We supply walking research robots to university laboratories, and to factories that want to try them at real workplaces.
We need a full-size bipedal humanoid robot that a laboratory can run, open and repair by itself.

1. We expect to order 50 robots a year. All parts, bought units and machining together should cost no more than 60,000 euros per robot.
2. Standing straight with its arms hanging, it is at most 1.7 m tall, 500 mm wide and 350 mm deep. With bent elbows its hands work above a 900 mm bench.
3. It weighs 56 kg, battery included.
4. The body has 31 driven axes: six in each leg, three in the waist, seven in each arm and two in the neck. Both hands have driven fingers.
5. It carries 3 kg in each hand, 6 kg together: for long periods close to the body, and for moments at arm's length.
6. With that load it walks on level floors. It also squats until its thighs are level, and rises again.
7. It runs for two hours of mixed work on its own 48 V supply, which is the voltage of our chargers.
8. It knows every body joint's angle at switch-on, without moving.
9. By nodding, it sees the floor from half a metre ahead, and its own hands at the bench.
10. A stop control on the robot cuts all motor power while the computers keep recording.
11. It can hang from a gantry by two slings, and either sling alone must hold it.
12. It works in dry rooms at 10 to 35 °C.
13. A laboratory can exchange a leg, an arm or the battery with hand tools.

## Design

**What one leg has to carry**

I estimate the legs at 26.8 kg, the arms at 14.6, the torso with battery at 11.4, the pelvis at 8, the waist at 1.8 and the head at 1.1. That makes 63.7 kg, not 56, so I size the joints for 70 kg with the load.

In each step one hip holds up everything but its own leg: 56 kg, or 552 N. With the hips 92 mm from the middle, the free leg shifts the centre of mass to 114 mm from the standing hip. The roll axis then needs 552 N × 0.114 m = 63 N m. Loaded half the time, that is 45 N m rms.

In a squat with level thighs, each knee carries at most 295 N at the thigh's full 346 mm, which is 102 N m.

**Hips close together**

The obvious layout puts the hip pitch drives on their axis, back to back. A drive is 66 mm long, its output stands 7 mm proud, and the hip housing needs 54 mm more. The hips would then lie 127 mm from the middle, and the roll axis would need 87 N m, or 61 rms. That is more than a 50 N m drive can sustain.

So the pitch drives go behind the pelvis and reach the axis through a spine only 48 mm wide. Each side has three spur gears of module 2.5 with 36, 19 and 36 teeth. At 150 N m the teeth carry 150 / 0.045 = 3.3 kN. A toothed belt in the same 14 mm of width would not last under that. The gears are case-hardened and run in grease. The price is play: 0.1 mm in each of two meshes is about 0.25 degrees at the hip, and the drive's sensors do not see it.

**One drive, three sizes**

Thirty-one different drives would use up the budget, so one construction serves all axes in three diameters: 100, 78 and 55 mm. Each has a frameless motor, a 20:1 planetary set and a crossed roller bearing. At 92 % efficiency the motors' 8.2, 3.3 and 0.82 N m become 150, 60 and 15 N m peak. The rated values are 50, 20 and 5.

A 100:1 reducer would allow smaller motors, but at the knee's 700 degrees a second its motor would turn at 11,700 rpm. At 20:1 it turns at 2,330, and the leg yields more easily when a foot lands.

For need 8, each drive has a magnet ring on its rotor and another on its output. The rotor's reading repeats every 18 degrees of the joint, and the output's reading says which 18 degrees apply.

**The knee is driven from the thigh**

A drive on the knee axis would put a 100 mm housing where the knee cheeks are now 46 mm across. Instead it sits 145 mm higher and works the shin through two 50 mm arms and a steel link, as a parallelogram. Over 130 degrees the link stays at least 24 degrees from dead centre. Its force peaks at full bend: 150 N m / 20.4 mm = 7.4 kN.

The pivot lies 28 mm behind the line from hip to ankle. With the knee bent 24 degrees it is then 44 mm ahead of that line, and one leg needs 28 N m. Without the offset it would need 45, close to the rated 50.

**Two drives share a joint**

Standing on the edge of the toes, the ankle needs 675 N × 0.147 m = 99 N m. One medium drive gives 60. Two of them in the calf, with rods to the heel, give 100 in pitch as limited, and 60 in roll, where the foot's edge asks 28. The foot stays light.

The waist works alike through two short links. Leaning 35 degrees with the load takes about 56 N m, with the upper body's centre taken 250 mm up and the load 300 mm ahead of the waist. The pair gives 100 at peak and 40 rated, so a deep lean is for short spells. In roll, a full lean takes about 25 of 80.

The single axes compare as follows:
- **Hip pitch:** in a squat each hip carries 210 N of body and load, up to 250 mm ahead of it: 53 N m, against 150 peak.
- **Hip yaw:** turning on one foot takes 684 N × 0.8 friction × 60 mm mean lever = 33 N m, against 60.
- **Waist yaw:** it mainly accelerates the torso, with 60.
- **Neck:** about 1 N m, against 15.

**Arms and hands**

At full reach the shoulder needs 17 N m for 3 kg and 12 for the arm: 29, above the rated 20 but below the peak 60. With the forearm level and the upper arm hanging, shoulder and elbow need about 16. The wrist needs 3 of the 10 N m it is set to, and the forearm twist 3 of 5 rated.

The twist's driver is set to 6 N m at peak. If a hand jams, the drive's full 15 would tilt the 4 mm pin in the wrist cross's 10 mm bore and press the bore's ends with 6 × 15,000 / (4 × 10²) = 225 MPa, which can bruise the bronze. With 6 N m it is 90 MPa. A sudden jam adds the rotor's momentum, which is to be tested.

Finger motors in the forearm would send every tendon across the moving wrist. Six servos in the palm avoid that. Each finger's servo gives 0.33 N m rated at the knuckle. A quarter of 3 kg hooked 42 mm out needs 0.31, which leaves too little for an uneven share or the tendons' friction to call it shown. The fingers hook a load; they do not hold it by friction alone.

**Milled bones, printed skin**

At 50 a year I mill the leg and pelvis frames from 7075, and the torso and arm frames from 6061. Pivots that run in bushes are hardened steel. The covers come in about forty shapes. At some 10,000 euros a mould, tooling would add 8,000 euros to each robot of the first year. Sintered PA12, with walls of mostly 2.5 mm, needs no tools, and lets screw bosses and slots grow with the wall.

**Power, signals and cables**

The bought battery holds 48 V × 17 Ah = 816 Wh, or 408 W over two hours. Computers and fans take 74 W of that. Each limb has its own fused feed and CAN FD pair, chained from drive to drive and led through the hollow shafts of the waist yaw, neck yaw, shoulder pitch and shoulder yaw drives. A leg has 25 A and 2.5 mm² cores. Slack loops pass the hip and knee. The stop button cuts only the motors' supply.

**Building and opening it**

Drives are built and calibrated first. The pelvis halves close round the waist cross. Complete legs then slide onto the hip roll drives, the torso goes onto the waist, and head and arms follow. Battery and computers go in last, behind the chest panel.

A leg unplugs on top of the thigh, an arm behind the shoulder's rear cap. Each then comes off its roll drive's six output screws; the leg also has a rear support arm with two screws. For the battery, the chest panel, front bulkhead and fans must come out, which is slow.

**Check against the brief**

1. Cost: not costed; parts, bought units and machining must be priced against the 60,000 euros before release. The common drive, the bought reducers and the tool-free covers serve it.
2. Size: met, at 1,539 mm tall, 442 wide and 303 deep. The elbows are at 1,044 mm.
3. Mass: missed, at an estimated 63.7 kg against 56. Before release, frames and drives must be designed anew to save 7.7 kg, unless the buyer accepts 64 kg.
4. Axes: met, 31 and two hands. Each wrist reaches only about two thirds of both ranges at once. In its last 12 degrees of forward lift, a thigh passes the waist cradle only with its hip rolled out.
5. Load: met by torque; at arm's length only briefly, and not in a full forward lean, where the waist has no reserve left. The grip is to be tested, once the fingers' shares and the tendons' friction are worked out; if they ask more than 0.33 N m, the servos must be stronger.
6. Walking and squatting: the static torques suffice, but what a step's accelerations add must be worked out before release, as the hip roll's 45 N m rms is close to its rated 50. A level squat can ask more than the knee's rated 50 N m, and then cannot be held for long. At the toe's edge the ankle has no reserve, and the last 15 mm of the toe rest on the nylon foot cover, which is to be tested. Balance is to be tested.
7. Supply: 48 V met; two hours to be tested.
8. Angles at switch-on: to be tested. The output must be read well within 9 degrees.
9. Sight: met. The depth camera looks 20 degrees down with a 58 degree field, so with a 30 degree nod it sees the floor from about 0.3 m. With level forearms the palms are then 235 mm ahead of it and 377 mm below, or 58 degrees down, within its 21 to 79.
10. Stop: cutting the power is met, a safe stop is missed. There are no brakes, so the robot sinks when stopped: in trials and at workplaces alike, nearly taut slings from a travelling gantry must secure it whenever its motors are live, follow it down into a squat, and lock if it drops faster. The gantry with its locking reels, and what a catch puts on the lifting eyes, must be settled before release.
11. Hanging: to be tested. Each lifting eye is rated for 140 kg, but the frame and joints below it must also bear the slanting pull of a single sling.
12. Dry rooms: suited, but not sealed against water. Heat at 35 °C is to be tested.
13. Exchange: met with hand tools; the time is to be tested.

The model doesn't yet have the changes that are still open: it has the heavy frames and drives and lifting eyes not checked for a catch, and it lacks the gantry with its locking reels.

design.py (build123d, millimetres) builds the pieces and their assembly, and ends with product, the parts list, where each made piece names the folder of its shop programs. Its other words: bodies: what moves as one, the first standing still; joins: how the copies of a body hold; joints: a tree, each at 0 in the pose drawn; loops: pins that close a linkage; couples: gears, screws, belts and cables; cables: drawn only; order: each copy with the way it comes from, and how far; show: about six seconds of the product at work; yearly: how many are made in a year; spec: the ratings, loads, sizes and flows of such a product; drives: what moves each axis; tools: tool points with their payload; balances: it walks, flies, swims or balances. Part 1 of 6:

FILE: design.py
"""A biped of 1540 mm with 31 body axes and two tendon hands. x forward, y left, z up.

Every link is modelled for the left side, standing straight, about its own joint; the right side is its mirror image.
"""

import math
from bisect import bisect
from contextlib import contextmanager
from dataclasses import dataclass, replace
from functools import cache
from itertools import accumulate, pairwise

from build123d import *


# ---------------------------------------------------------------- Skeleton
HIP_Y, THIGH, SHIN, KNEE_BACK, ANKLE_Z = 92, 345, 340, 28, 80
WAIST_X, WAIST_Z, WAIST_ROLL_UP, TORSO_Z = 13, 141, 40, 220  # from the hip pitch axis; WAIST_ROLL_UP from the waist's pitch axis
SHOULDER_X, SHOULDER_Y, SHOULDER_Z, HEAD_Z = -36, 172, 256, 415  # from the torso's floor
UPPER_ARM, FOREARM = 197, 302

HIP_PITCH, HIP_ROLL, KNEE = -9, 2.3, 24
WAIST_PITCH, NECK_PITCH = 3.5, 4
SHOULDER_PITCH, SHOULDER_ROLL, ELBOW = {"left": 4, "right": 4.5}, {"left": 7.3, "right": 6.7}, -15
ARMS_OUT = {"left shoulder roll": 25, "right shoulder roll": 25}

# ---------------------------------------------------------------- Fits and screws
PRESS, SLIP, RUN = 0.02, 0.04, 0.06  # on the diameter: interference, locating clearance, running clearance
SEAT = 0.01  # a shaft in its ball bearing: k5; and the play of an outer ring that must slide: H7
GRINDING = 0.3  # stock on a diameter that is ground
CLAMP_GAP = 0.2  # what clamps a ring of a crossed roller bearing stands this far off its neighbour, so that it always lands on the ring
# Screws, studs and nuts in metal are set with medium thread-locker.
LEAD = 0.5  # lead-in chamfer
WALL, SEAM = 2.5, 0.6  # covers, and the gap between two of them
# Thread: pitch, clearance hole, diameter of a cap head, its key
METRIC = {2: (0.4, 2.4, 3.8, 1.5), 2.5: (0.45, 2.9, 4.5, 2), 3: (0.5, 3.4, 5.5, 2.5), 4: (0.7, 4.5, 7, 3), 5: (0.8, 5.5, 8.5, 4), 6: (1, 6.6, 10, 5), 8: (1.25, 9, 13, 6)}
TAPPING = {2.2: (1.7, 2.6, 4.2, 1.8), 2.9: (2.2, 3.3, 5.5, 2.4)}  # pilot, clearance hole, head, its height
BALL_BEARINGS = {"6800": (10, 19, 5), "6803": (17, 26, 5), "6804": (20, 32, 7), "6901": (12, 24, 6)}
NEEDLE_BEARING = (20, 26, 12)  # HK 2012
CAP, SUNK, BUTTON, PAN = "ISO4762", "ISO10642", "ISO7380", "TAPPING"

ADD, CUT, KEEP = Mode.ADD, Mode.SUBTRACT, Mode.INTERSECT
X, Y, Z = Vector(1, 0, 0), Vector(0, 1, 0), Vector(0, 0, 1)
FAR = 400


# ---------------------------------------------------------------- Sketches and features
def polar(r, angle, centre=(0, 0)):
    return centre[0] + r * math.cos(math.radians(angle)), centre[1] + r * math.sin(math.radians(angle))


def circle_of(pcd, count, start=0, centre=(0, 0)):
    return [polar(pcd / 2, start + 360 * k / count, centre) for k in range(count)]


def facing(origin, way, x_dir=None):
    """A plane whose z points along way."""
    return Plane(origin, x_dir or (X if abs(Vector(way).X) < 0.9 else Z), way)


def outline(*corners):
    """A polygon through (u, v) corners; a third number rounds that corner."""
    points = [Vector(*c[:2]) for c in corners]
    edges, ends = [], []
    for k, corner in enumerate(corners):
        p = points[k]
        if len(corner) < 3 or not corner[2]:
            ends.append((p, p))
            continue
        a, b = (points[k - 1] - p).normalized(), (points[(k + 1) % len(points)] - p).normalized()
        half = math.acos(a.dot(b)) / 2
        reach = corner[2] / math.tan(half)
        ends.append((p + a * reach, p + b * reach))
        edges.append(Edge.make_three_point_arc(p + a * reach, p + (a + b).normalized() * corner[2] * (1 / math.sin(half) - 1), p + b * reach))
    edges += [Edge.make_line(a[1], b[0]) for a, b in zip(ends, ends[1:] + ends[:1]) if (a[1] - b[0]).length > 1e-6]
    face = Face(Wire(edges))
    return face if face.normal_at().Z > 0 else -face


def rect(u0, u1, v0, v1, r=0):
    return outline((u0, v0, r), (u1, v0, r), (u1, v1, r), (u0, v1, r))


def disc(d, centre=(0, 0)):
    return Face(Wire.make_circle(d / 2, Plane((*centre, 0))))


def hull(*circles):
    """A belt round (u, v, d) circles."""
    if sum(a[0] * b[1] - b[0] * a[1] for a, b in zip(circles, circles[1:] + circles[:1])) < -1e-6:
        circles = circles[::-1]
    normals = []
    for a, b in zip(circles, circles[1:] + circles[:1]):
        span = math.hypot(b[0] - a[0], b[1] - a[1])
        normals.append(math.degrees(math.atan2(b[1] - a[1], b[0] - a[0]) - math.acos((a[2] - b[2]) / 2 / span)))
    edges = []
    for k, (a, b) in enumerate(zip(circles, circles[1:] + circles[:1])):
        first, sweep = normals[k - 1], (normals[k] - normals[k - 1]) % 360
        edges.append(Edge.make_three_point_arc(*(polar(a[2] / 2, first + sweep * t, a) for t in (0, 0.5, 1))))
        edges.append(Edge.make_line(polar(a[2] / 2, normals[k], a), polar(b[2] / 2, normals[k], b)))
    return Face(Wire(edges))


def slot(a, b, width):
    return hull((*a, width), (*b, width))


def blended(sketch, r):
    """The sketch with its inside corners rounded."""
    return offset(offset(sketch, r, mode=Mode.PRIVATE), -r, mode=Mode.PRIVATE)


def pad(sketch, plane, start, end, mode=ADD):
    """Extrudes a sketch, or several, drawn on plane, from start to end along its normal."""
    faces = [face for item in (sketch if isinstance(sketch, list) else [sketch]) for face in item.faces()]
    low, high = sorted((start, end))
    return extrude([plane.offset(low) * face for face in faces], amount=high - low, dir=plane.z_dir, mode=mode)


def along_x(sketch, x0, x1, mode=ADD):
    """The sketch is in (y, z)."""
    return pad(sketch, Plane.YZ, x0, x1, mode)


def along_y(sketch, y0, y1, mode=ADD):
    """The sketch is in (x, z)."""
    return pad(sketch, Plane.XZ, -y0, -y1, mode)


def along_z(sketch, z0, z1, mode=ADD):
    return pad(sketch, Plane.XY, z0, z1, mode)


def turned(*profile, on=Plane.XY, mode=ADD):
    """Revolves a closed profile of (diameter, z) about z of each plane; a third number chamfers that corner."""
    points = [Vector(p[0] / 2, p[1]) for p in profile]
    corners = []
    for k, p in enumerate(points):
        size = profile[k][2] if len(profile[k]) > 2 else 0
        corners += [p + (q - p).normalized() * size for q in (points[k - 1], points[(k + 1) % len(points)])] if size else [p]
    section = Plane.XZ * outline(*[(c.X, c.Y) for c in corners])
    solid = revolve(section, Axis.Z, mode=Mode.PRIVATE)
    return add([plane.location * solid for plane in (on if isinstance(on, list) else [on])], mode=mode)


def sleeve(bore, outside, z0, z1, on=Plane.XY, mode=ADD):
    return turned((bore, z0), (outside, z0), (outside, z1), (bore, z1), on=on, mode=mode)


def dowel_holes(d, depth, on):
    turned((0, 0), (d, 0), (d, -depth), (0, -depth - 0.18 * d), on=on, mode=CUT)


def bore(d, depth, on, lead=LEAD, above=0):
    """A flat-bottomed bore from the plane into -z, with a lead-in."""
    mouth = [(d + 2 * lead, above)] if above else []
    turned((0, above), *mouth, (d + 2 * lead, 0), *([(d, -lead)] if lead else []), (d, -depth), (0, -depth), on=on, mode=CUT)


def one(part):
    """The finished piece, as a single solid."""
    (solid,) = part.solids()
    return solid


def mirrored(part):
    with BuildPart() as other:
        add(mirror(part, Plane.XZ, mode=Mode.PRIVATE))
    return one(other.part)


@dataclass(frozen=True)
class Screws:
    """A pattern of like screws: the points under their heads (on top of a countersunk one), and the way they point."""

    kind: str
    d: float
    length: float
    points: list
    way: Vector
    grip: float  # from the points to where the thread starts

    @property
    def name(self):
        return f"{self.kind} {'' if self.kind == PAN else 'M'}{self.d:g}x{self.length:g}"

    @property
    def planes(self):
        return [facing(p, -self.way) for p in self.points]

    def on(self, plane):
        origin = plane.from_local_coords((0, 0, 0))
        return replace(self, points=[plane.from_local_coords(p) for p in self.points], way=plane.from_local_coords(self.way) - origin)

    def other_side(self):
        return replace(self, points=[flip(Vector(p)) for p in self.points], way=flip(self.way))

    def holes(self, head_room=0, past=0):
        """Clearance holes, countersunk or with a counterbore of head_room."""
        _, clear, head, _ = (TAPPING if self.kind == PAN else METRIC)[self.d]
        head = 2.24 * self.d if self.kind == SUNK else head + (1 if self.kind == BUTTON else 0.5)
        mouth = 2 * math.ceil(head / 2) + 0.2 if self.kind == SUNK and head_room > self.d else head  # room for a stock countersink
        top = [(0, head_room), (mouth, head_room)] if head_room else [(0, 0)]
        seat = [(mouth, (mouth - head) / 2), (clear, (clear - head) / 2)] if self.kind == SUNK else [(head, 0), (clear, 0)] if head_room else [(clear, 0)]
        turned(*top, *seat, (clear, -self.grip - past), (0, -self.grip - past), on=self.planes, mode=CUT)

    def threads(self, through=0):
        """Tapped holes (pilot holes for tapping screws): blind, or through so much metal."""
        if self.kind == PAN or through:
            d, end = TAPPING[self.d][0] if self.kind == PAN else self.d, self.grip + through if through else self.length + 1
            return turned((0, -self.grip), (d, -self.grip), (d, -end), (0, -end), on=self.planes, mode=CUT)
        pitch = METRIC[self.d][0]
        core, full = self.d - pitch, self.length + 1.5 * pitch
        drilled = full + 2 * pitch
        turned((0, -self.grip), (self.d, -self.grip), (self.d, -full), (core, -full), (core, -drilled), (0, -drilled - 0.18 * core), on=self.planes, mode=CUT)

    def bosses(self, d, start, end):
        """Round bosses along the screws, measured from the points."""
        return [Solid.make_cylinder(d / 2, end - start, facing(Vector(p) + self.way * start, self.way)) for p in self.points]


def flip(v):
    return Vector(v.X, -v.Y, v.Z)


def front_to_back(screws):
    return replace(screws, points=[(-x, y, z) for x, y, z in screws.points], way=Vector(-screws.way.X, screws.way.Y, screws.way.Z))


def at_x(x, spots):
    return [(x, y, z) for y, z in spots]


def at_y(y, spots):
    return [(x, y, z) for x, z in spots]


def at_z(z, spots):
    return [(x, y, z) for x, y in spots]


def make_screw(kind, d, length):
    with BuildPart() as screw:
        tip = [(0, -length), (d, -length, 0.1 * d)]
        if kind == PAN:
            head, top, key = *TAPPING[d][2:], 0.55 * d
            turned((0, -length), (0.2 * d, -length), (d, 0.8 * d - length), (d, 0), (head, 0), (head, 0.6 * top), (0.65 * head, top), (0, top))
        elif kind == SUNK:
            top, key = 0, 0.63 * d
            turned(*tip, (d, -0.62 * d), (2.24 * d, 0), (0, 0))
        elif kind == BUTTON:
            top, key = 0.55 * d, 0.63 * d
            turned(*tip, (d, 0), (1.9 * d, 0), (1.9 * d, 0.1 * d), (1.5 * d, 0.36 * d), (0.8 * d, top), (0, top))
        else:
            head, key, top = *METRIC[d][2:], d
            turned(*tip, (d, 0), (head, 0), (head, top, 0.1 * d), (0, top))
        along_z(outline(*circle_of(key / math.cos(math.pi / 6), 6)), top, top - 0.42 * d, CUT)
    return one(screw.part)


def make_ring(inside, outside, width):
    with BuildPart() as ring:
        sleeve(inside, outside, 0, width)
    return one(ring.part)


def make_bearing_ring(d, outside, width, inner):
    race = d + 0.32 * (outside - d)
    with BuildPart() as ring:
        if inner:
            turned((d, 0, 0.3), (race, 0), (race, width), (d, width, 0.3))
        else:
            land = outside - 0.3 * (outside - d)
            turned((race + 0.1, 0.3), (land, 0.3), (land, 0), (outside, 0, 0.3), (outside, width, 0.3), (land, width), (land, width - 0.3), (race + 0.1, width - 0.3))
    return one(ring.part)


def make_disc(d, height):
    with BuildPart() as part:
        along_z(disc(d), 0, height)
    return one(part.part)


def make_dowel(d, length):
    with BuildPart() as dowel:
        turned((0, 0), (d, 0, 0.1 * d), (d, length, 0.1 * d), (0, length))
    return one(dowel.part)

# ---------------------------------------------------------------- Sculpted bodies
def even(rows, count=12):
    """Rows at even steps, on curves that pass through the given ones and never overshoot them."""
    steps = [math.hypot(b[0] - a[0], max(abs(v - u) for u, v in zip(a[1:5], b[1:5]))) for a, b in zip(rows, rows[1:])]
    rates = [[(v - u) / h for u, v in zip(a, b)] for a, b, h in zip(rows, rows[1:], steps)]
    slopes = [rates[0], *([2 * p * q / (p + q) if p * q > 0 else 0 for p, q in zip(a, b)] for a, b in zip(rates, rates[1:])), rates[-1]]
    marks, out = [0, *accumulate(steps)], []
    for i in range(count):
        s = i * marks[-1] / (count - 1)
        k = min(bisect(marks, s), len(steps)) - 1
        t, h = (s - marks[k]) / steps[k], steps[k]
        out.append([(1 + 2 * t) * (1 - t) ** 2 * a + t * (1 - t) ** 2 * h * p + t * t * (3 - 2 * t) * b + t * t * (t - 1) * h * q for a, b, p, q in zip(rows[k], rows[k + 1], slopes[k], slopes[k + 1])])
    return out


def oval_points(x0, x1, y0, y1, front, back, mid=None, count=48):
    """A superellipse, widest at x = mid; front and back say how full it is: 2 an ellipse, 6 nearly square."""
    mid, points = (x0 + x1) / 2 if mid is None else mid, []
    for c, s in circle_of(2, count, 183):
        n = front if c > 0 else back
        r = (abs(c) ** n + abs(s) ** n) ** (-1 / n)
        points.append((mid + r * c * (x1 - mid if c > 0 else mid - x0), (y0 + y1) / 2 + r * s * (y1 - y0) / 2))
    return points


def closed_curve(points):
    return Wire([Edge.make_spline([Vector(p) for p in points], periodic=True, parameters=list(range(len(points) + 1)))])


def oval(z, *sizes):
    return closed_curve(at_z(z, oval_points(*sizes)))


def boxy(z, x0, x1, y0, y1, crest, front_r, back_r):
    """A rounded box whose front rises by crest to a crease on the link's middle."""
    corners = (x1, 0), (x1 - crest, y1, front_r), (x0, y1, back_r), (x0, y0, back_r), (x1 - crest, y0, front_r)
    return Pos(0, 0, z) * outline(*corners).outer_wire()


@cache
def body(rows, section, wall=0, count=12):
    """A smooth solid through rows (z, x0, x1, y0, y1, ...), z rising. With wall: the room inside, which runs past both ends."""
    rows = even(rows, count)
    if wall:
        near = [(rows[max(k - 1, 0)], rows[min(k + 1, count - 1)]) for k in range(count)]
        rows = [[r[0], *(r[i] + wall * math.hypot(1, (b[i] - a[i]) / (b[0] - a[0])) * (1 if i % 2 else -1) for i in range(1, 5)), *r[5:]] for r, (a, b) in zip(rows, near)]
        rows[0][0] -= 0.5
        rows[-1][0] += 0.5
        if section is boxy:
            rows = [[*r[:6], r[6] - wall, r[7] - wall] for r in rows]
    return Solid.make_loft([section(*r) for r in rows])


def sized(rows, z):
    """The row of a body at height z."""
    return min(even(rows, 200), key=lambda r: abs(r[0] - z))


def hollow(room, *bosses):
    """Cuts the room out of a cover, and leaves its bosses standing."""
    add(room.cut(*bosses) if bosses else room, mode=CUT)


def region(curve, *corners, lift=0):
    """A face bounded by a smooth curve through points, shifted by lift, and closed through corners."""
    points = [Vector(u, v + lift) for u, v in curve]
    path = [points[-1], *map(Vector, corners), points[0]]
    face = Face(Wire([Edge.make_spline(points), *(Edge.make_line(a, b) for a, b in zip(path, path[1:]))]))
    return face if face.normal_at().Z > 0 else -face


def above(curve, lift=0):
    return region(curve, (curve[-1][0], FAR), (curve[0][0], FAR), lift=lift)


def below(curve, lift=0):
    return region(curve, (curve[-1][0], -FAR), (curve[0][0], -FAR), lift=lift)


LIGHT_BAR = (22, 4.5, 2)  # length, width, thickness


def light_seat(plane):
    """The recess of a light bar, and the hole for its lead."""
    length, width, thick = LIGHT_BAR
    pad(slot(((width - length) / 2, 0), ((length - width) / 2, 0), width + 0.2), plane, -thick, 4, CUT)
    pad(disc(2.5), plane, -9, 0, CUT)


def make_light_bar():
    length, width, thick = LIGHT_BAR
    with BuildPart() as bar:
        along_z(slot(((width - length) / 2, 0), ((length - width) / 2, 0), width), -thick, 0)
    return one(bar.part)


def light_plane(x, z, lean):
    return Plane((x, 0, z), Vector(math.sin(math.radians(lean)), 0, math.cos(math.radians(lean))), Vector(math.cos(math.radians(lean)), 0, -math.sin(math.radians(lean))))


def light_boss(plane):
    return Solid.make_box(LIGHT_BAR[0] + 6, LIGHT_BAR[1] + 5, 5, Plane(plane.from_local_coords((-3 - LIGHT_BAR[0] / 2, -2.5 - LIGHT_BAR[1] / 2, -4.5)), plane.x_dir, plane.z_dir))


# ---------------------------------------------------------------- Pivots and ball joints
LINK_BUSH, WRIST_BUSH = (16, 18, 8), (5, 7, 2.5)  # bore, outside, length
# Knee, waist and ankle roll turn in PTFE-lined flanged bushes, which need no grease, on hardened and ground journals
BUSH, KNEE_BUSH, WAIST_BUSH = (10, 12, 12, 18, 1), (20, 23, 11.5, 30, 1.5), (25, 28, 7, 35, 1.5)  # bore, outside, length, the flange and its thickness
PIVOT_PLAY = 0.2  # in front of each flange
BALL_D, BALL_NECK, BALL_STAND, BALL_THREAD, EYE_D, EYE_WIDTH = 15, 8.5, 9, 6.5, 20, 7
STUD_D, STUD_COLLAR = 8, (13, 2)  # thread of the ball studs; their hexagon: across flats, thickness
ROD_D, ROD_END, ROD_GAP, LOCK_NUT, RACE_D = 9, 34, 22, 3.2, 19  # ROD_GAP: from the ball's centre to the rod


def make_bush(inside, outside, length):
    with BuildPart() as bush:
        turned((inside + RUN, 0, 0.2), (outside + 2 * PRESS, 0, 0.3), (outside + 2 * PRESS, length, 0.3), (inside + RUN, length, 0.2))
    return one(bush.part)


def make_journal(inside, outside, length, stock=0):
    """A hardened sleeve for a bush to run on, pressed onto a stub that no grinding wheel could reach"""
    seat, edge = inside - 2 * PRESS - stock, 0.3 + stock / 2
    with BuildPart() as journal:
        turned((seat, 0, edge), (outside + stock, 0, edge), (outside + stock, length, edge), (seat, length, edge))
    return one(journal.part)


def make_flanged_bush(inside, outside, length, flange, thick):
    """The flange's running face lies at z = 0."""
    seat = outside + 2 * PRESS
    with BuildPart() as bush:
        turned((inside + RUN, 0, 0.5), (flange, 0), (flange, thick), (seat, thick), (seat, length, 0.3), (inside + RUN, length, 0.2))
    return one(bush.part)


def make_ball_stud(ball, neck, stand, thread, length, collar):
    """The ball lies at the origin, and the thread points to -z. It is tightened on its hexagon."""
    flats, thick = collar
    with BuildPart() as stud:
        Sphere(ball / 2)
        along_z(disc(ball), 0.35 * ball, ball, CUT)
        turned((0, 0), (neck, 0), (neck, -stand), (thread, -stand), (thread, -stand - length, 0.1 * thread), (0, -stand - length))
        along_z(outline(*circle_of(flats / math.cos(math.pi / 6), 6)), -stand, thick - stand)
        along_z(outline(*circle_of(0.35 * ball, 6)), 0.15 * ball, ball, CUT)
    return one(stud.part)


def make_ball_race():
    with BuildPart() as race:
        turned((0, -EYE_WIDTH / 2), (RACE_D, -EYE_WIDTH / 2, 0.3), (RACE_D, EYE_WIDTH / 2, 0.3), (0, EYE_WIDTH / 2))
        Sphere(BALL_D / 2 + 0.04, mode=CUT)
    return one(race.part)


def make_rod_end():
    with BuildPart() as end:
        along_z(hull((0, 0, EYE_D), (13, 0, 8)), -EYE_WIDTH / 2, EYE_WIDTH / 2)
        turned((0, 12), (6, 12), (6, ROD_END, 0.6), (0, ROD_END), on=Plane.YZ)
        Sphere(BALL_D / 2 + 0.04, mode=CUT)
    return one(end.part)


def make_lock_nut(d, flats, thick):
    with BuildPart() as nut:
        along_z(outline(*circle_of(flats / math.cos(math.pi / 6), 6)), 0, thick)
        along_z(disc(d), 0, thick, CUT)
    return one(nut.part)


def stud_seat(ball, way):
    """The tapped hole under a ball stud, as a screw pattern."""
    return Screws(CAP, STUD_D, BALL_THREAD, [Vector(ball) + way * BALL_STAND], way, 0)


def make_crank(s, hub, tip, reach, thick):
    """On a drive's output; the arm points along +x, and its tip takes a ball stud."""
    with BuildPart() as crank:
        along_z(hull((0, 0, hub), (reach, 0, tip)), s.face, s.face + thick)
        s.coupling(Plane.XY, thick, way=0)
        along_z(disc(STUD_D, (reach, 0)), s.face, s.face + thick, CUT)
    return one(crank.part)


def make_thrust_ring(inside, outside, height, moving):
    """A needle roller thrust bearing: its fixed washer, or the rollers with the turning one."""
    with BuildPart() as ring:
        if moving:
            turned((inside, 1.05), (outside - 2, 1.05), (outside - 2, height - 1), (outside, height - 1), (outside, height), (inside, height))
        else:
            sleeve(inside, outside, 0, 1)
    return one(ring.part)


def make_backing_ring(bearing, thick, stock=0):
    """It carries a thrust bearing's washer over the mounting screws, and is ground to the height that preloads the bearing by 0.02."""
    inside, outside, _ = bearing
    with BuildPart() as ring:
        sleeve(inside + 0.2, outside, -stock, thick + stock)
    return one(ring.part)


def make_round_cap(d, thick, screws):
    """z = 0 is the face that it lies on."""
    with BuildPart() as cap:
        turned((0, 0), (d, 0), (d, thick, 1 if thick > 2 else 0), (0, thick))
        screws.holes()
    return one(cap.part)


def cap_screws(pcd, count, thick, d=3, length=8, start=0):
    return Screws(SUNK, d, length, at_z(thick, circle_of(pcd, count, start)), -Z, thick)

# ---------------------------------------------------------------- Drives (inside
# z = 0 is the housing's front face, the output looks along +z. The link's mounting plate takes the output
# bearing's outer ring as its pilot, and clamps it.
RATIO, EFFICIENCY, PROUD, SPIGOT, BOARD = 20, 0.92, 1.5, 2, 1.6
BULKHEAD, SHIELD, ENCODER, ENCODER_ROOM, BOARD_ROOM, CAP_FLOOR = 2.5, 2, 1.5, 4.2, 3.2, 1
END_TURNS = (3, 4, 2)  # their length, and how much smaller outside and wider inside they are than the stack
SHIELD_PILOT, STATOR_GAP = 3, 0.5  # the end shield's spigot reaches round the end turns; nothing but the stack's seat comes nearer to the stator than the gap
LEAD_SPREAD, LEAD_PLAY = 58, 0.6  # degrees between the motor leads; each has a hole of its own in the end shield
RING_PIN = 3  # the pins on the ring gear's rear face, which lead its torque into the housing's bulkhead
WAVE = (0.6, 1.4)  # the wave washer that preloads the rotor bearings: fitted and free height
BOARD_CLAMP = 0.5  # the end shield's rim stands back from the rear cap, so that the cap's screws always clamp the board
# Trunk sockets, keyed and latched, with two power and two CAN contacts: width, depth, height. The large one bears 30 A, and 45 A
# for 10 s; the small one 15 A. Their plugs have crimped contacts of 3 and 1.6 mm, which click in and come out with a tool.
TRUNK_PLUG, SMALL_PLUG, LIGHT_PLUG = (14, 8, 5.5), (8.4, 6, 4), 6  # the last is a light bar's socket
# A plug is straight, or angled where a wall is near: that one stands 6 out of its socket, and needs 11 to go on.
# The drives that lie in a bore have upright sockets, for angled plugs from behind.
ANGLED_PLUG, UPRIGHT_SOCKET = 6, 7
LIGHT_PITCH, LIGHT_WIRE = 1, 0.8  # of the light bars' sockets, JST SH


@dataclass(frozen=True)
class Drive:
    name: str
    d: float
    roller: tuple  # output bearing: bore, outside, width
    plate: float  # thickness of the mounting plate
    mount: tuple  # housing screws: circle, count, thread, length
    out: tuple  # output screws: circle, count, thread
    pilot: float
    pin: float
    gear_depth: float
    stator: tuple  # outside, bore, length over the end turns
    torque: tuple  # the motor's, rated and peak: about 21 and 63 kPa in the air gap, in the small one 18 and 52
    web_room: float  # between the end shield's web and the parts' side of the board
    ball: str  # rotor bearings
    tube: float  # bore of the cable tube
    dog: tuple  # the set screws that hold the ring gear in: thread, length, diameter and length of the dog point
    ring_pins: int  # how many; the small drive needs none
    plug: tuple  # the trunk comes in at one socket and goes on from the other
    lead: tuple  # the motor's leads: over their glass sleeves, their cores, their holes in the board
    amps: float  # the motor's current at peak torque, rms
    grams: tuple  # output bearing, ring gear, planet carrier, stator, magnet ring

    rated = property(lambda s: math.floor(s.torque[0] * RATIO * EFFICIENCY))
    peak = property(lambda s: math.floor(s.torque[1] * RATIO * EFFICIENCY))
    face = property(lambda s: s.plate + 1)  # the output face
    shoulder = property(lambda s: s.roller[0] + 4.5)
    seat = property(lambda s: PROUD - s.roller[2])  # floor of the output bearing's seat
    ring_d = property(lambda s: s.roller[1] - 3)
    stator_top = property(lambda s: -s.gear_depth - BULKHEAD - STATOR_GAP)
    stack = property(lambda s: (s.stator_top - s.stator[2] + END_TURNS[0], s.stator_top - END_TURNS[0]))  # and the magnets
    back = property(lambda s: s.stator_top - s.stator[2] - STATOR_GAP)  # the housing's rear face
    neck_d = property(lambda s: s.stator[0] + 4)  # the housing is turned down between its two rings of screws
    neck = property(lambda s: (s.board_z + 14.2, s.plate - s.mount[3] - 4))
    dogs = property(lambda s: [facing((k * s.ring_d / 2, 0, (s.neck[1] - s.gear_depth) / 2), X * k) for k in (1, -1)])
    ring_spots = property(lambda s: circle_of(s.ring_d - 4, s.ring_pins, 15))
    journal = property(lambda s: BALL_BEARINGS[s.ball][0])
    ball_d = property(lambda s: BALL_BEARINGS[s.ball][1])
    ball_width = property(lambda s: BALL_BEARINGS[s.ball][2])
    front_ball = property(lambda s: -s.gear_depth - 1.5 - s.ball_width)
    rear_ball = property(lambda s: s.board_z + ENCODER_ROOM + 1.5)
    rotor = property(lambda s: (s.rear_ball + s.ball_width + 0.5, s.front_ball - 0.5))
    hub_d = property(lambda s: max(s.stator[1] - 7, s.ball_d + 7))
    sun_d = property(lambda s: s.tube + 3.5)
    board_z = property(lambda s: s.back - SHIELD - s.web_room)
    encoder_z = property(lambda s: s.board_z + ENCODER_ROOM - 0.3 - ENCODER)  # the rotor's ring
    board_d = property(lambda s: s.stator[0] - 2)
    length = property(lambda s: -s.board_z + BOARD + BOARD_ROOM + CAP_FLOOR)
    pins = property(lambda s: circle_of(s.out[0], s.out[1] // 2, 180))  # between the output screws; the first clocks the link
    leads = property(lambda s: [polar(s.board_d / 2 - (4.3 if s.d > 60 else 3.6), 180 + k * LEAD_SPREAD) for k in (-1, 0, 1)])  # the motor's, in the board
    socket_x = property(lambda s: s.board_d / 2 - 4 - s.plug[1] / 2)
    sockets = property(lambda s: [(s.socket_x, k * (s.plug[0] / 2 + 0.8)) for k in (1, -1)])
    light_socket = property(lambda s: (s.socket_x - (s.plug[1] + LIGHT_PLUG) / 2, 0))
    window = property(lambda s: 2 * s.plug[0] + 3.2)  # in the rear cap, over the sockets

    @property
    def mount_screws(self):
        pcd, count, d, length = self.mount
        return Screws(SUNK, d, length, at_z(self.plate, circle_of(pcd, count, 180 / count)), -Z, self.plate)

    @property
    def rear_screws(self):
        z = 2.7 - self.length
        return Screws(CAP, 2.5, 14, at_z(z, circle_of(self.d - 5, 3, 60)), Z, self.back - z)

    def out_screws(self, grip, kind=SUNK):
        """They pass the link and the flange, and go into the planet carrier: so they clamp the bearing's inner ring too."""
        pcd, count, d = self.out
        length = min(n for n in (16, 20, 25, 30, 35, 40) if n >= grip + self.face - self.seat + d)
        return Screws(kind, d, length, at_z(self.face + grip, circle_of(pcd, count, 180 / count + 180)), -Z, grip)

    @property
    def carrier_screws(self):
        """The longest that the carrier's tapped holes take."""
        return replace(self.out_screws(self.seat - self.face), length=2 * self.out[2], grip=0)

    def mounting(self, plane, head_room=0, lead=LEAD, thrust=False):
        """Cuts a link's plate to take the drive's housing. thrust: it closes in round the flange, to back a thrust bearing."""
        under = facing(plane.origin, -plane.z_dir, plane.x_dir)
        bore(self.roller[1] + SLIP, PROUD, under, lead)
        bore(self.roller[1] - 4, PROUD + 1 if thrust else self.plate, under, 0)
        if thrust:
            bore(self.shoulder + 0.8, self.plate, under, 0)
        self.mount_screws.on(plane).holes(head_room)

    def coupling(self, plane, grip, head_room=0, kind=SUNK, way=None):
        """Cuts a link to sit on the output flange: pilot bore, dowel hole, screw holes and a way for the cable."""
        under = facing(plane.from_local_coords((0, 0, self.face)), -plane.z_dir, plane.x_dir)
        bore(self.pilot + SLIP, SPIGOT + 0.5, under)
        if way != 0:
            bore(way or self.tube + 4, grip + head_room, under, 0)
        bore(self.pin + SLIP, SPIGOT + 1, under.shift_origin(under.from_local_coords((-self.out[0] / 2, 0, 0))), 0)
        self.out_screws(grip, kind).on(plane).holes(head_room)


LARGE = Drive("Large", 100, (70, 86, 8), 6, (93, 8, 4, 14), (54, 6, 6), 40, 5, 27, (90, 68, 24.5), (2.75, 8.2), 3.2, "6803", 10, (5, 8, 3.5, 2.5), 12, TRUNK_PLUG, (4.2, 2.4, 3), 34, (100, 140, 300, 380, 85))
MEDIUM = Drive("Medium", 78, (50, 66, 8), 5, (72, 6, 3, 10), (42, 6, 4), 28, 4, 23, (68, 49, 20.5), (1.1, 3.3), 2.2, "6803", 10, (4, 8, 2.5, 2), 8, TRUNK_PLUG, (3.3, 1.4, 1.75), 12, (75, 76, 145, 205, 47))
SMALL = Drive("Small", 55, (30, 41, 5), 4, (48, 4, 3, 10), (22, 4, 3), 14, 3, 16, (45, 32, 16.5), (0.28, 0.82), 2.2, "6800", 5, (3, 5, 2, 1), 0, SMALL_PLUG, (2.6, 0.9, 1.15), 3, (22, 15, 48, 68, 18))
DRIVES = (LARGE, MEDIUM, SMALL)


def make_drive_housing(s):
    outer, stator = s.roller[1] - PRESS, s.stator[0] + SLIP
    boss, wall = s.ball_d + 5, -s.gear_depth - BULKHEAD
    with BuildPart() as housing:
        turned(
            (outer, -CLAMP_GAP, LEAD), (s.d, -CLAMP_GAP, LEAD), (s.d, s.back, LEAD), (stator, s.back, LEAD), (stator, s.stack[1]), (stator - 3, s.stack[1]),
            (stator - 3, wall), (boss, wall), (boss, s.front_ball), (s.ball_d + SEAT, s.front_ball, 0.3), (s.ball_d + SEAT, s.front_ball + s.ball_width),
            (s.ball_d - 2.5, s.front_ball + s.ball_width), (s.ball_d - 2.5, -s.gear_depth), (s.ring_d - 2 * PRESS, -s.gear_depth),
            (s.ring_d - 2 * PRESS, s.seat, 0.3), (outer, s.seat),
        )
        sleeve(s.neck_d, s.d + 1, *s.neck, mode=CUT)
        turned((0, -1), (s.dog[0], -1), (s.dog[0], s.d), (0, s.d), on=s.dogs, mode=CUT)
        if s.ring_pins:
            along_z([disc(RING_PIN - PRESS, p) for p in s.ring_spots], wall, -s.gear_depth, CUT)
        s.mount_screws.threads()
        s.rear_screws.threads()
    return one(housing.part)


def make_drive_flange(s):
    seat, recess, web = s.roller[0] + PRESS, s.out[0] - s.out[2] - 5, s.face - 3
    with BuildPart() as flange:
        turned((s.tube + 2, web), (recess, web), (recess, s.seat + CLAMP_GAP), (seat, s.seat + CLAMP_GAP, LEAD), (seat, PROUD), (s.shoulder, PROUD), (s.shoulder, s.face, 0.3), (s.pilot, s.face), (s.pilot, s.face + SPIGOT, LEAD), (s.tube + 2, s.face + SPIGOT, 0.3))
        s.out_screws(0, CAP).holes(past=s.face - s.seat)
        along_z([disc(s.pin - PRESS, p) for p in s.pins], s.seat, s.face, CUT)
    return one(flange.part)


def make_rotor_shaft(s):
    low, high = s.rotor
    journal, collar, end = s.journal + SEAT, s.journal + 2.5, s.encoder_z
    with BuildPart() as shaft:
        turned(
            (s.sun_d - PRESS, -s.gear_depth - 0.5, 0.2), (journal, -s.gear_depth - 0.5, 0.2), (journal, s.front_ball), (collar, s.front_ball), (collar, high),
            (s.hub_d - SLIP, high, 0.3), (s.hub_d - SLIP, low, 0.3), (collar, low), (collar, low - 0.5), (journal, low - 0.5), (journal, end, 0.2), (s.sun_d - PRESS, end),
        )
        if s.d > 60:  # to lighten the hub
            pcd, d = (s.hub_d + collar) / 2, min(13, (s.hub_d - s.journal) / 2 - 5)
            along_z([disc(d, p) for p in circle_of(pcd, int(math.pi * pcd / (d + 4)))], low, high, CUT)
    return one(shaft.part)


def make_end_shield(s):
    spigot, boss, top, web, rim = s.stator[0], s.ball_d + 5, s.rear_ball + s.ball_width, s.back - SHIELD, s.board_z + BOARD_CLAMP
    tip, recess, floor, hole = s.back + SHIELD_PILOT, s.journal + 10, s.board_z + ENCODER_ROOM, s.lead[0] + LEAD_PLAY
    with BuildPart() as shield:
        turned(
            (s.ball_d + SEAT, top, 0.3), (boss, top), (boss, s.back), (spigot - 3, s.back), (spigot - 3, tip), (spigot, tip, 0.3), (spigot, s.back), (s.d, s.back), (s.d, rim),
            (s.board_d, rim), (s.board_d, s.board_z), (s.board_d - 3, s.board_z), (s.board_d - 3, web), (recess, web), (recess, floor),
            (s.ball_d - 2.5, floor), (s.ball_d - 2.5, s.rear_ball - WAVE[0]), (s.ball_d + SEAT, s.rear_ball - WAVE[0]),
        )
        s.rear_screws.holes()
        bore(hole, SHIELD, [Plane(p) for p in at_z(s.back, s.leads)], 0.3)
    return one(shield.part)


def make_drive_cap(s):
    floor, ledge = CAP_FLOOR - s.length, s.board_z - BOARD
    with BuildPart() as cap:
        turned((s.tube + 2, -s.length), (s.d, -s.length, 1), (s.d, s.board_z), (s.board_d + 0.3, s.board_z, 0.3), (s.board_d + 0.3, ledge), (s.board_d - 3, ledge, LEAD), (s.board_d - 3, floor), (s.tube + 2, floor))
        s.rear_screws.holes()
        along_z([slot(p[:2], (1.2 * p[0], 1.2 * p[1]), 5.2) for p in s.rear_screws.points], -s.length, s.rear_screws.points[0][2], CUT)
        light = s.light_socket[0]
        window = rect(s.socket_x - s.plug[1] / 2 - 1.5, s.d, -s.window / 2, s.window / 2, 2.5) + rect(light - LIGHT_PLUG / 2, s.d, -LIGHT_PLUG / 2 - 0.5, LIGHT_PLUG / 2 + 0.5, 2.5)
        along_z(window, -s.length, ledge + SLIP / 2, CUT)
    return one(cap.part)


def make_driver_board(s):
    with BuildPart() as board:
        sleeve(s.tube + 2, s.board_d, 0, BOARD)
        along_z([disc(s.lead[2], p) for p in s.leads], 0, BOARD, CUT)
    return one(board.part)


def make_liner(hole, length, collar):
    """It lines a hole that a cable bends and twists in, from its collar at z = 0"""
    with BuildPart() as liner:
        turned((hole - 2, -length), (hole - 0.1, -length), (hole - 0.1, 0), (collar, 0), (collar, 1), (hole - 2, 1, 0.5))
    return one(liner.part)


def make_drive_liner(s):
    return make_liner(s.tube + 2, 5, s.tube + 3.6)


def make_ring_gear(s):
    _, _, d, depth = s.dog
    with BuildPart() as ring:
        sleeve(s.shoulder + 0.5, s.ring_d, -s.gear_depth, s.seat - 1)
        bore(d + RUN, depth + 0.1, s.dogs, 0, above=1)
        if s.ring_pins:
            turned((0, 0), (RING_PIN, 0), (RING_PIN, -BULKHEAD, 0.3), (0, -BULKHEAD), on=[Plane(p) for p in at_z(-s.gear_depth, s.ring_spots)])
    return one(ring.part)


def make_dog_screw(d, length, dog_d, dog):
    """z = 0 is the shoulder; the dog points to -z."""
    with BuildPart() as screw:
        turned((0, -dog), (dog_d, -dog, 0.2), (dog_d, 0), (d, 0, 0.1 * d), (d, length - dog, 0.1 * d), (0, length - dog))
        along_z(outline(*circle_of(d / 2 / math.cos(math.pi / 6), 6)), length - dog - d / 2, length, CUT)
    return one(screw.part)


def make_carrier(s):
    """Both planet stages, with the output pins, the tapped holes and the cable tube."""
    tube, pocket, end = s.tube + 1.2, 7 - s.gear_depth, s.board_z + 0.5
    with BuildPart() as carrier:
        turned((s.tube, s.seat), (s.shoulder, s.seat), (s.shoulder, 1 - s.gear_depth), (s.sun_d + 2.4, 1 - s.gear_depth), (s.sun_d + 2.4, pocket), (tube, pocket), (tube, end), (s.tube, end))
        along_z([disc(s.pin, p) for p in s.pins[1:]], s.seat, s.face - 1)
        along_z(disc(s.pin, s.pins[0]), s.seat, s.face + SPIGOT + 0.5)
        s.carrier_screws.threads()
    return one(carrier.part)


def make_sun_gear(s):
    """Its shank has a straight knurl, which cuts into the rotor shaft; drawn smooth."""
    top, collar = 6.8 - s.gear_depth, -s.gear_depth - 0.5
    end = s.rear_ball + s.ball_width
    with BuildPart() as sun:
        turned((s.tube + 1.8, top), (s.sun_d + 2, top), (s.sun_d + 2, collar), (s.sun_d, collar), (s.sun_d, end, 0.2), (s.tube + 1.8, end))
    return one(sun.part)


def make_stator(s):
    """The stack, with the potted end turns on both sides, and the three leads that are soldered into the driver board."""
    (outside, inside, length), (low, high), (sleeved, core, _) = s.stator, s.stack, s.lead
    end, stripped = s.stator_top - length, s.board_z + 0.5
    with BuildPart() as stator:
        sleeve(inside, outside, low, high)
        sleeve(inside + END_TURNS[2], outside - END_TURNS[1], end, s.stator_top)
        along_z([disc(sleeved, p) for p in s.leads], stripped, end + 1)
        along_z([disc(core, p) for p in s.leads], s.board_z - BOARD - 0.5, stripped)
    return one(stator.part)


# ---------------------------------------------------------------- Pelvis and waist (origin on the hip pitch axis)
SPINE_FRONT, SPINE_TOP, SPINE_HALF, SPINE_R, SPINE_RIM, SPINE_INSIDE = 58, 123, 24, 57, 4.5, 15.5
# The hip pitch drive reaches its axis 1:1 through three case-hardened spur gears in the spine. Their case is shut: the gears'
# webs close the drives' tubes and the hubs, the bearings are sealed, and the halves and the drives are set on anaerobic flange sealant.
# Grease goes in at a nipple in the left half, and out at a screw plug in the right one
GEAR_CENTRES, GEAR_ANGLE, MODULE, PRESSURE_ANGLE, BACKLASH = 136, 135, 2.5, 20, 0.1
GEAR_TEETH, GEAR_WIDTH, GEAR_BOSS, GEAR_GRIP, GEAR_RECESS, GEAR_WEB = 36, 14, 2.5, 7.5, 70, (34, 2)
IDLER_TEETH, IDLER_WIDTH, IDLER_WASHER, IDLER_PIN = 19, 13.7, (20.1, 35, 1), (12, 44)  # washer: bore, outside, thickness; pin: bore, length
IDLER_REACH = MODULE * (GEAR_TEETH + IDLER_TEETH) / 2
IDLER_LEAN = math.degrees(math.acos(GEAR_CENTRES / 2 / IDLER_REACH))
HIP_MOTOR, IDLER_AT = polar(GEAR_CENTRES, GEAR_ANGLE), polar(IDLER_REACH, GEAR_ANGLE + IDLER_LEAN)
RUMP_R, RUMP_Y, HIP_SWEEP_R = 60, 93.5, 85  # the round housing behind the pelvis; the room that the hip needs
HIP_MOTOR_AT = facing((HIP_MOTOR[0], SPINE_HALF, HIP_MOTOR[1]), -Y, X)
HIP_BEARING_Y, HIP_RING_D, HIP_RING_Y, HIP_PAD_Y, HIP_SPIGOT = 17, 102, 36.5, 38, 20
HIP_GEAR_AT = facing((0, SPINE_HALF, 0), -Y, -X)
HIP_RING_SCREWS = Screws(CAP, 3, 16, at_y(32, circle_of(94, 8, 22.5)), -Y, 32 - SPINE_HALF)
HIP_HUB_SCREWS = Screws(CAP, 6, 16, at_y(28.5, [polar(LARGE.out[0] / 2, a) for a in (60, 120, 240, 300)]), Y, HIP_PAD_Y - 28.5)
HIP_GEAR_SCREWS = replace(LARGE.out_screws(GEAR_GRIP), length=20)
HIP_DOWEL = (LARGE.out[0] / 2, 0)
WAIST = (WAIST_X, WAIST_Z)
WAIST_MOTOR_Y, CRADLE_R, CRADLE_WALL, CRADLE_NOTCH = 69, 45, (39.6, 50), 37
WAIST_CRANK_TIP, WAIST_LINK_TOP, WAIST_CRANK = (-52, -6), (-55, 56), 8  # from the pitch axis; thickness
WAIST_CRANK_REACH, WAIST_LINK = math.hypot(*WAIST_CRANK_TIP), math.dist(WAIST_CRANK_TIP, WAIST_LINK_TOP)
WAIST_LINK_Y = WAIST_MOTOR_Y + MEDIUM.face + WAIST_CRANK + BALL_STAND
WAIST_MOTOR_AT = facing((WAIST_X, WAIST_MOTOR_Y, WAIST_Z), Y, -X)
PIVOT_WEB, PIVOT_BOSS, CROSS_GAP = 7.6, 38, BUSH[4] + PIVOT_PLAY  # the gap lies between a cross and the lugs of its roll axis
PIVOT_LUG = tuple(PIVOT_WEB / 2 + PIVOT_PLAY + y for y in (WAIST_BUSH[4], WAIST_BUSH[2]))
WAIST_JOURNAL = (21, WAIST_BUSH[0], PIVOT_PLAY + WAIST_BUSH[2])  # on each trunnion of the cross: bore, outside, length
SPINE_BOLTS = [(47, 72), (6, 82), (-69, 144), (-135, 135), (-84, 10)]
SPINE_DOWELS = [(48, 47), (-46, 120)]
GREASE_PORTS = {1: Screws(CAP, 6, 5.5, at_y(SPINE_HALF, [(-25, 72)]), -Y, 0), -1: Screws(BUTTON, 6, 8, at_y(SPINE_HALF, [(-70, 22)]), -Y, 0)}
SPINE_SCREWS = Screws(CAP, 4, 25, at_y(-16, SPINE_BOLTS), Y, 16)
CRADLE_SCREWS = Screws(CAP, 4, 50, at_y(65, [polar(45, a, WAIST) for a in (-40, -70, -100, -128)]), -Y, 65 - SPINE_HALF)
CRADLE_DOWELS = [polar(45, a, WAIST) for a in (-55, -114)]
RUMP_ANGLES = (122, 180, 225)
RUMP_SCREWS = Screws(CAP, 3, 10, at_y(SPINE_HALF + 4, [polar(55.2, a, HIP_MOTOR) for a in RUMP_ANGLES]), -Y, 4)
TAB_FRONT, TAB_BACK, TAB, TAB_WIDTH = 35, -40, 9, 46  # inner faces, from the pitch axis
WAIST_PLATE, TAB_LEDGE = (22, 30), 2.5  # from the roll axis; the plate rests on a ledge of each tab
TAB_LUG = (16, 10, 9)  # the plate's lugs for the lower screws: inner side, depth, underside
WAIST_ARM = (-25, 15)  # the plate's arms are deeper from the rear lugs out to the ball studs: front, underside
TAB_SPOTS = [(sum(WAIST_PLATE) / 2 - 0.5, v) for v in (-15, 0, 15)] + [(13, v) for v in (-19, 19)]
TAB_SCREWS = Screws(CAP, 3, 12, at_z(TAB - 3.2, TAB_SPOTS), -Z, TAB - 3.2)
TABS_AT = [facing((TAB_FRONT, 0, 0), X, Z), facing((TAB_BACK, 0, 0), -X, Z)]
WAIST_YAW_AT = facing((-WAIST_X, 0, WAIST_PLATE[1] + MEDIUM.face), -Z, -X)


def spine_profile(inset=0):
    corner = 6
    return hull((SPINE_FRONT - SPINE_R, 0, 2 * (SPINE_R - inset)), (SPINE_FRONT - corner, SPINE_TOP - corner, 2 * (corner - inset)), (*HIP_MOTOR, 2 * (RUMP_R - inset)))

def make_pelvis_half(side):
    with BuildPart() as half:
        along_y(spine_profile(), 0, SPINE_HALF)
        along_y(hull((-20, 140, 20), (50, 133, 20), (20, 180, 40)), 0, SPINE_HALF, CUT)
        along_y([disc(2 * CRADLE_WALL[0], WAIST), rect(-32, 0, 124, 160, 4.5)], 0, SPINE_HALF, CUT)  # with room for the waist drives' plugs
        bed = rect(WAIST_X - 32, WAIST_X + 32, WAIST_Z - 46, WAIST_Z - 26) - disc(2 * CRADLE_WALL[0], WAIST)
        along_y(blended(hull((*WAIST, PIVOT_BOSS), (WAIST_X, WAIST_Z - 42, 44)) + bed, 3.2), *PIVOT_LUG)
        posts = [slot(p, q, 11) for p, q in zip(SPINE_BOLTS + SPINE_DOWELS, [(60, 72), (7, 92), (-65, 151), (-140, 140), (-88, 6), (60, 47), (-38, 124)])]
        posts += [disc(10, p[::2]) for p in RUMP_SCREWS.points] + [disc(2 * CRADLE_WALL[1] + 2, WAIST), rect(-36, 60, 120, 170)]
        room = offset(offset(spine_profile(SPINE_RIM) - posts, -3.2, mode=Mode.PRIVATE), 3.1, mode=Mode.PRIVATE)
        along_y(room, 0, SPINE_INSIDE, CUT)
        along_y(disc(LARGE.d + 5, HIP_MOTOR) & room, SPINE_INSIDE, SPINE_HALF - LARGE.plate, CUT)
        LARGE.mounting(HIP_MOTOR_AT, 20)
        bore(LARGE.roller[1] - PRESS, SPINE_HALF - HIP_BEARING_Y, facing((0, SPINE_HALF, 0), Y))
        along_y(disc(LARGE.roller[1] - 4), 0, SPINE_HALF, CUT)
        bore(WAIST_BUSH[1], PIVOT_LUG[1] - PIVOT_LUG[0], facing((WAIST_X, PIVOT_LUG[0], WAIST_Z), -Y), 0.3)
        bore(NEEDLE_BEARING[0] + (-PRESS if side > 0 else SLIP), IDLER_PIN[1] / 2 - SPINE_INSIDE + (side < 0) * 0.3, facing(*at_y(SPINE_INSIDE, [IDLER_AT]), -Y), 0.3)
        bore(5 - PRESS, 8.5, [facing(p, Y) for p in at_y(SPINE_HALF, CRADLE_DOWELS)], 0.3)
        HIP_RING_SCREWS.threads(through=SPINE_HALF - SPINE_INSIDE)
        GREASE_PORTS[side].threads(through=SPINE_HALF - SPINE_INSIDE)
        CRADLE_SCREWS.threads()
        RUMP_SCREWS.threads()
        bore(5 - PRESS if side > 0 else 5 + SLIP, 8.5, [facing(p, -Y) for p in at_y(0, SPINE_DOWELS)], 0.3)
        SPINE_SCREWS.threads() if side > 0 else SPINE_SCREWS.other_side().holes(8)
    return one(half.part) if side > 0 else mirrored(half.part)


def make_grease_nipple():
    length = GREASE_PORTS[1].length
    with BuildPart() as nipple:
        turned((0, -length), (6, -length, 0.6), (6, 3), (4.8, 4), (4.8, 6), (6.5, 7), (6.5, 8), (4.5, 10), (0, 10))
        along_z(outline(*circle_of(7 / math.cos(math.pi / 6), 6)), 0, 3)
    return one(nipple.part)


def make_hip_ring():
    """Clamps the outer ring of the hip pitch bearing; z runs outward from the middle of the robot."""
    seat, top = LARGE.roller[1] + SLIP, HIP_BEARING_Y + LARGE.roller[2]
    with BuildPart() as ring:
        turned((seat, SPINE_HALF + CLAMP_GAP, 0.3), (HIP_RING_D, SPINE_HALF + CLAMP_GAP), (HIP_RING_D, HIP_RING_Y, 1), (seat - 4, HIP_RING_Y, LEAD), (seat - 4, top), (seat, top))
        replace(HIP_RING_SCREWS, points=[(x, z, y) for x, y, z in HIP_RING_SCREWS.points], way=-Z).holes(5)
    return one(ring.part)


def make_hip_hub():
    """Its inner end repeats the large drive's output face, for the gear, which clamps the bearing's inner ring."""
    s, seat, top = LARGE, LARGE.roller[0] + PRESS, HIP_BEARING_Y + LARGE.roller[2]
    with BuildPart() as hub:
        turned(
            (14, top + 6), (33, top + 6), (33, HIP_BEARING_Y - SPIGOT, LEAD), (s.pilot, HIP_BEARING_Y - SPIGOT, LEAD), (s.pilot, HIP_BEARING_Y + CLAMP_GAP), (seat, HIP_BEARING_Y + CLAMP_GAP, LEAD), (seat, top), (s.shoulder, top), (s.shoulder, HIP_PAD_Y, LEAD),
            (HIP_SPIGOT, HIP_PAD_Y), (HIP_SPIGOT, HIP_PAD_Y + SPIGOT, LEAD), (14, HIP_PAD_Y + SPIGOT), on=facing((0, 0, 0), Y),
        )
        HIP_HUB_SCREWS.holes(15)
        HIP_GEAR_SCREWS.on(HIP_GEAR_AT).threads(through=HIP_PAD_Y - HIP_BEARING_Y)
        along_y(disc(s.pin - PRESS, HIP_DOWEL), HIP_BEARING_Y, HIP_PAD_Y, CUT)
    return one(hub.part)


def gear_d(teeth):
    return MODULE * (teeth + 2)


def tooth_gaps(teeth):
    """The gaps of an involute spur gear that has a tooth on +x."""
    pitch, angle = MODULE * teeth / 2, math.radians(PRESSURE_ANGLE)
    base, root, beyond = pitch * math.cos(angle), pitch - 1.25 * MODULE, pitch + 1.2 * MODULE
    involute = lambda a: math.tan(a) - a
    half = lambda r: math.degrees((math.pi * MODULE + BACKLASH) / (4 * pitch) - involute(angle) + involute(math.acos(min(1, base / r))))
    start = max(base, root + 0.3 * MODULE)
    radii = [start + (beyond - start) * k / 6 for k in range(7)]
    foot = Vector(polar(root, half(start) - math.degrees(max(0.3 * MODULE, 0.72 * (start - root)) / root)))
    flank = [Vector(polar(r, half(r))) for r in radii]
    side = [Edge.make_tangent_arc(foot, Vector(-foot.Y, foot.X), flank[0]), Edge.make_spline(flank)]
    gap = Face(Wire([*side, *(e.mirror(Plane.XZ) for e in side), Edge.make_line(flank[-1], flip(flank[-1])), Edge.make_three_point_arc(foot, (root, 0), flip(foot))]))
    return [Rot(0, 0, 360 * (k + 0.5) / teeth) * gap for k in range(teeth)]


def make_hip_gear(teeth=True, stock=0):
    """It sits on a large drive's output, or on the hip hub. stock is left in the pilot bore for grinding."""
    s, tip = LARGE, gear_d(GEAR_TEETH)
    low, web = s.face + GEAR_BOSS, s.face + GEAR_GRIP
    with BuildPart() as gear:
        turned((0, s.face), (s.shoulder, s.face), (s.shoulder, low, 0.6), (tip, low, LEAD), (tip, low + GEAR_WIDTH, LEAD), (GEAR_RECESS, low + GEAR_WIDTH), (GEAR_RECESS, web, 0.6), (0, web))
        replace(s, pilot=s.pilot - stock).coupling(Plane.XY, GEAR_GRIP, way=0)
        along_z(disc(GEAR_WEB[0]), s.face + SPIGOT + 0.5 + GEAR_WEB[1], web, CUT)
        if teeth:
            along_z(tooth_gaps(GEAR_TEETH), low, low + GEAR_WIDTH, CUT)
    return one(gear.part)


def make_idler(teeth=True, stock=0):
    seat, tip = NEEDLE_BEARING[1] - PRESS - stock, gear_d(IDLER_TEETH)
    with BuildPart() as idler:
        turned((seat, 0, LEAD), (tip, 0, LEAD), (tip, IDLER_WIDTH, LEAD), (seat, IDLER_WIDTH, LEAD))
        if teeth:
            along_z(tooth_gaps(IDLER_TEETH), 0, IDLER_WIDTH, CUT)
    return one(idler.part)


def make_idler_pin(stock=0):
    """Both hips' idlers run on it; it lies in both halves of the pelvis."""
    (inside, length), d = IDLER_PIN, NEEDLE_BEARING[0] + stock
    with BuildPart() as pin:
        turned((inside, -length / 2, 0.3), (d, -length / 2, LEAD + stock / 2), (d, length / 2, LEAD + stock / 2), (inside, length / 2, 0.3))
    return one(pin.part)


def meshing(tooth, way, teeth, other):
    """The angle of a tooth on the next gear, which lies toward way from a gear with a tooth at that angle."""
    return (way + 180 - (tooth - way) * teeth / other + 180 / other) % (360 / other)


def make_rump_cover():
    with BuildPart() as cover:
        along_y(disc(2 * RUMP_R, HIP_MOTOR), SPINE_HALF, RUMP_Y)
        fillet(cover.edges().group_by(Axis.Y)[-1], 4)
        along_y(disc(2 * (RUMP_R - WALL), HIP_MOTOR) - [slot(p[::2], polar(RUMP_R, a, HIP_MOTOR), 9) for p, a in zip(RUMP_SCREWS.points, RUMP_ANGLES)], SPINE_HALF, RUMP_Y - WALL, CUT)
        along_y([disc(2 * HIP_SWEEP_R), disc(2 * (WAIST_CRANK_REACH + 15), WAIST)], SPINE_HALF, RUMP_Y, CUT)
        along_y(rect(HIP_MOTOR[0] + LARGE.d / 2, 0, 70, 110), SPINE_HALF, 60, CUT)  # the way of the hip loop
        RUMP_SCREWS.holes(RUMP_Y)
        x, z = HIP_MOTOR[0], HIP_MOTOR[1] + LARGE.socket_x
        along_y(rect(x - LARGE.window / 2, x + LARGE.window / 2, z - 6, z + 40, 5), RUMP_Y - 14, RUMP_Y, CUT)  # over the drive's sockets, which look up, away from the waist crank
    return one(cover.part)


def make_waist_cradle():
    inner, outer = CRADLE_WALL
    front, floor = WAIST_X + 46, WAIST_Z - outer
    wall = outline((WAIST_X - 43, floor, 2), (front, floor, 44), (front, WAIST_Z + 2, 2), (WAIST_X + 25, WAIST_Z + 2), (WAIST_X - 20, WAIST_Z - 20), (WAIST_X - 43, WAIST_Z - 20, 2))
    with BuildPart() as cradle:
        along_y(wall + [disc(10.5, p[::2]) for p in CRADLE_SCREWS.points], SPINE_HALF, WAIST_MOTOR_Y + MEDIUM.plate)
        along_y(disc(2 * inner, WAIST), SPINE_HALF, WAIST_MOTOR_Y, CUT)
        along_y(rect(WAIST_X, 2 * front, SPINE_TOP + 1, FAR), SPINE_HALF, CRADLE_NOTCH, CUT)
        along_y(disc(2 * CRADLE_R, WAIST), WAIST_MOTOR_Y, WAIST_MOTOR_Y + MEDIUM.plate)
        MEDIUM.mounting(WAIST_MOTOR_AT)
        along_y([disc(METRIC[MEDIUM.mount[2]][1], p) for p in circle_of(*MEDIUM.mount[:2], 0, WAIST)], WAIST_MOTOR_Y, FAR, CUT)  # to clock the drive half a pitch on
        CRADLE_SCREWS.holes(10)
        bore(5 + SLIP, 8.5, [facing(p, -Y) for p in at_y(SPINE_HALF, CRADLE_DOWELS)], 0.3)
    return one(cradle.part)


def make_waist_cross():
    """Origin on the pitch axis. Its two trunnions are one with it."""
    back, front, half = TAB_BACK + CROSS_GAP, TAB_FRONT - CROSS_GAP, PIVOT_WEB / 2
    trunnion, hub, end = WAIST_JOURNAL[0], WAIST_BUSH[3], PIVOT_LUG[1]
    with BuildPart() as cross:
        bar = rect(back, front, WAIST_ROLL_UP - 10, WAIST_ROLL_UP + 10)
        along_y(blended(outline((-17, 0), (17, 0), (24, WAIST_ROLL_UP), (-28, WAIST_ROLL_UP)) + disc(hub) + bar, 3.2), -half, half)
        along_y(bar, -10, 10)
        along_y(disc(trunnion), -end, end)
        along_y(disc(17), -end, end, CUT)
        bore(BUSH[1], front - back, facing((front, 0, WAIST_ROLL_UP), X))
    return one(cross.part)


def make_waist_plate():
    """Origin on the roll axis, above the pitch axis."""
    (low, high), (inner, depth, bottom) = WAIST_PLATE, TAB_LUG
    x, z, end = WAIST_LINK_TOP[0], WAIST_LINK_TOP[1] - WAIST_ROLL_UP, WAIST_LINK_Y - BALL_STAND
    edge = [(TAB_FRONT, TAB_WIDTH / 2), (5, 34, 20), (-22, 34, 12), (x + 7, end - 14), (x + 7, end), (x - 7, end), (x - 7, end - 22, 8), (TAB_BACK - 10, 27), (TAB_BACK, 27, 3.5)]
    with BuildPart() as plate:
        plan = outline(*edge, *[(c[0], -c[1], *c[2:]) for c in edge[::-1]])
        along_z(plan, low, high)
        along_z([plan & rect(-FAR, WAIST_ARM[0], side * inner, side * FAR) for side in (1, -1)], WAIST_ARM[1], low)
        along_z([rect(x - 7, x + 7, side * (end - 14), side * end) for side in (1, -1)], z - 7, low)
        along_z([rect(face, face - math.copysign(depth, face), side * inner, side * (TAB_WIDTH / 2 - 0.5)) for face in (TAB_FRONT, TAB_BACK) for side in (1, -1)], bottom, low)
        MEDIUM.coupling(WAIST_YAW_AT, high - low, way=14)
        for side in (1, -1):
            stud_seat((x, side * WAIST_LINK_Y, z), -Y * side).threads()
        for plane in TABS_AT:
            TAB_SCREWS.on(plane).threads()
    return one(plate.part)


def make_waist_tab():
    """x points up, z away from the cross."""
    with BuildPart() as tab:
        along_z(rect(0, WAIST_PLATE[1], -TAB_WIDTH / 2, TAB_WIDTH / 2) + disc(TAB_WIDTH), 0, TAB)
        along_z(rect(WAIST_PLATE[0] - 6, WAIST_PLATE[0], 0.5 - TAB_LUG[0], TAB_LUG[0] - 0.5), -TAB_LEDGE, 0)
        bore(BUSH[0] - PRESS, TAB - 1.5, facing((0, 0, 0), -Z))
        TAB_SCREWS.holes(TAB)
    return one(tab.part)


def make_waist_link():
    with BuildPart() as link:
        along_z(slot((0, 0), (WAIST_LINK, 0), 24), -EYE_WIDTH / 2, EYE_WIDTH / 2)
        bore(RACE_D - 2 * PRESS, EYE_WIDTH, [Plane((x, 0, EYE_WIDTH / 2)) for x in (0, WAIST_LINK)], 0.3)
        along_z([disc(2, (x, y)) for x in (13, WAIST_LINK - 13) for y in (-7, 7)], -EYE_WIDTH, EYE_WIDTH, CUT)
    return one(link.part)

# ---------------------------------------------------------------- Hip (origin where the three hip axes meet)
HIP_R, HIP_BACK, HIP_FRONT, HIP_PAD, HIP_LID = HIP_Y - HIP_PAD_Y, -28, 58, 33, 5
HIP_ROLL_AT = facing((HIP_FRONT - LARGE.plate, 0, 0), X, Y)
HIP_VENTS, HIP_RIB = [-6 + 7.5 * k for k in range(5)], (-2, 34, 10, 2)  # the rib on top and below: back, front, half width, height
HIP_LID_AT = facing((HIP_BACK, 0, 0), -X, Y)
HIP_LID_SCREWS = Screws(CAP, 2.5, 8, at_z(2, circle_of(104, 4, 45)), -Z, 2)
YOKE_FRONT, YOKE_BACK, YOKE_R, YOKE_BASE, YOKE_WALL, YOKE_IN, YOKE_OUT = 74, -34, 38, (-75, -58), -44, -42, 56
YOKE_ARM, YOKE_CAP = 9, (66, 2)
YOKE_CAP_AT = facing((YOKE_FRONT - YOKE_CAP[1], 0, 0), X, Y)
YOKE_CAP_SCREWS = cap_screws(36, 4, YOKE_CAP[1])
YOKE_ARM_SCREWS = Screws(SUNK, 5, 20, at_x(YOKE_BACK - YOKE_ARM, [(y, sum(YOKE_BASE) / 2) for y in (-24, 24)]), X, YOKE_ARM)
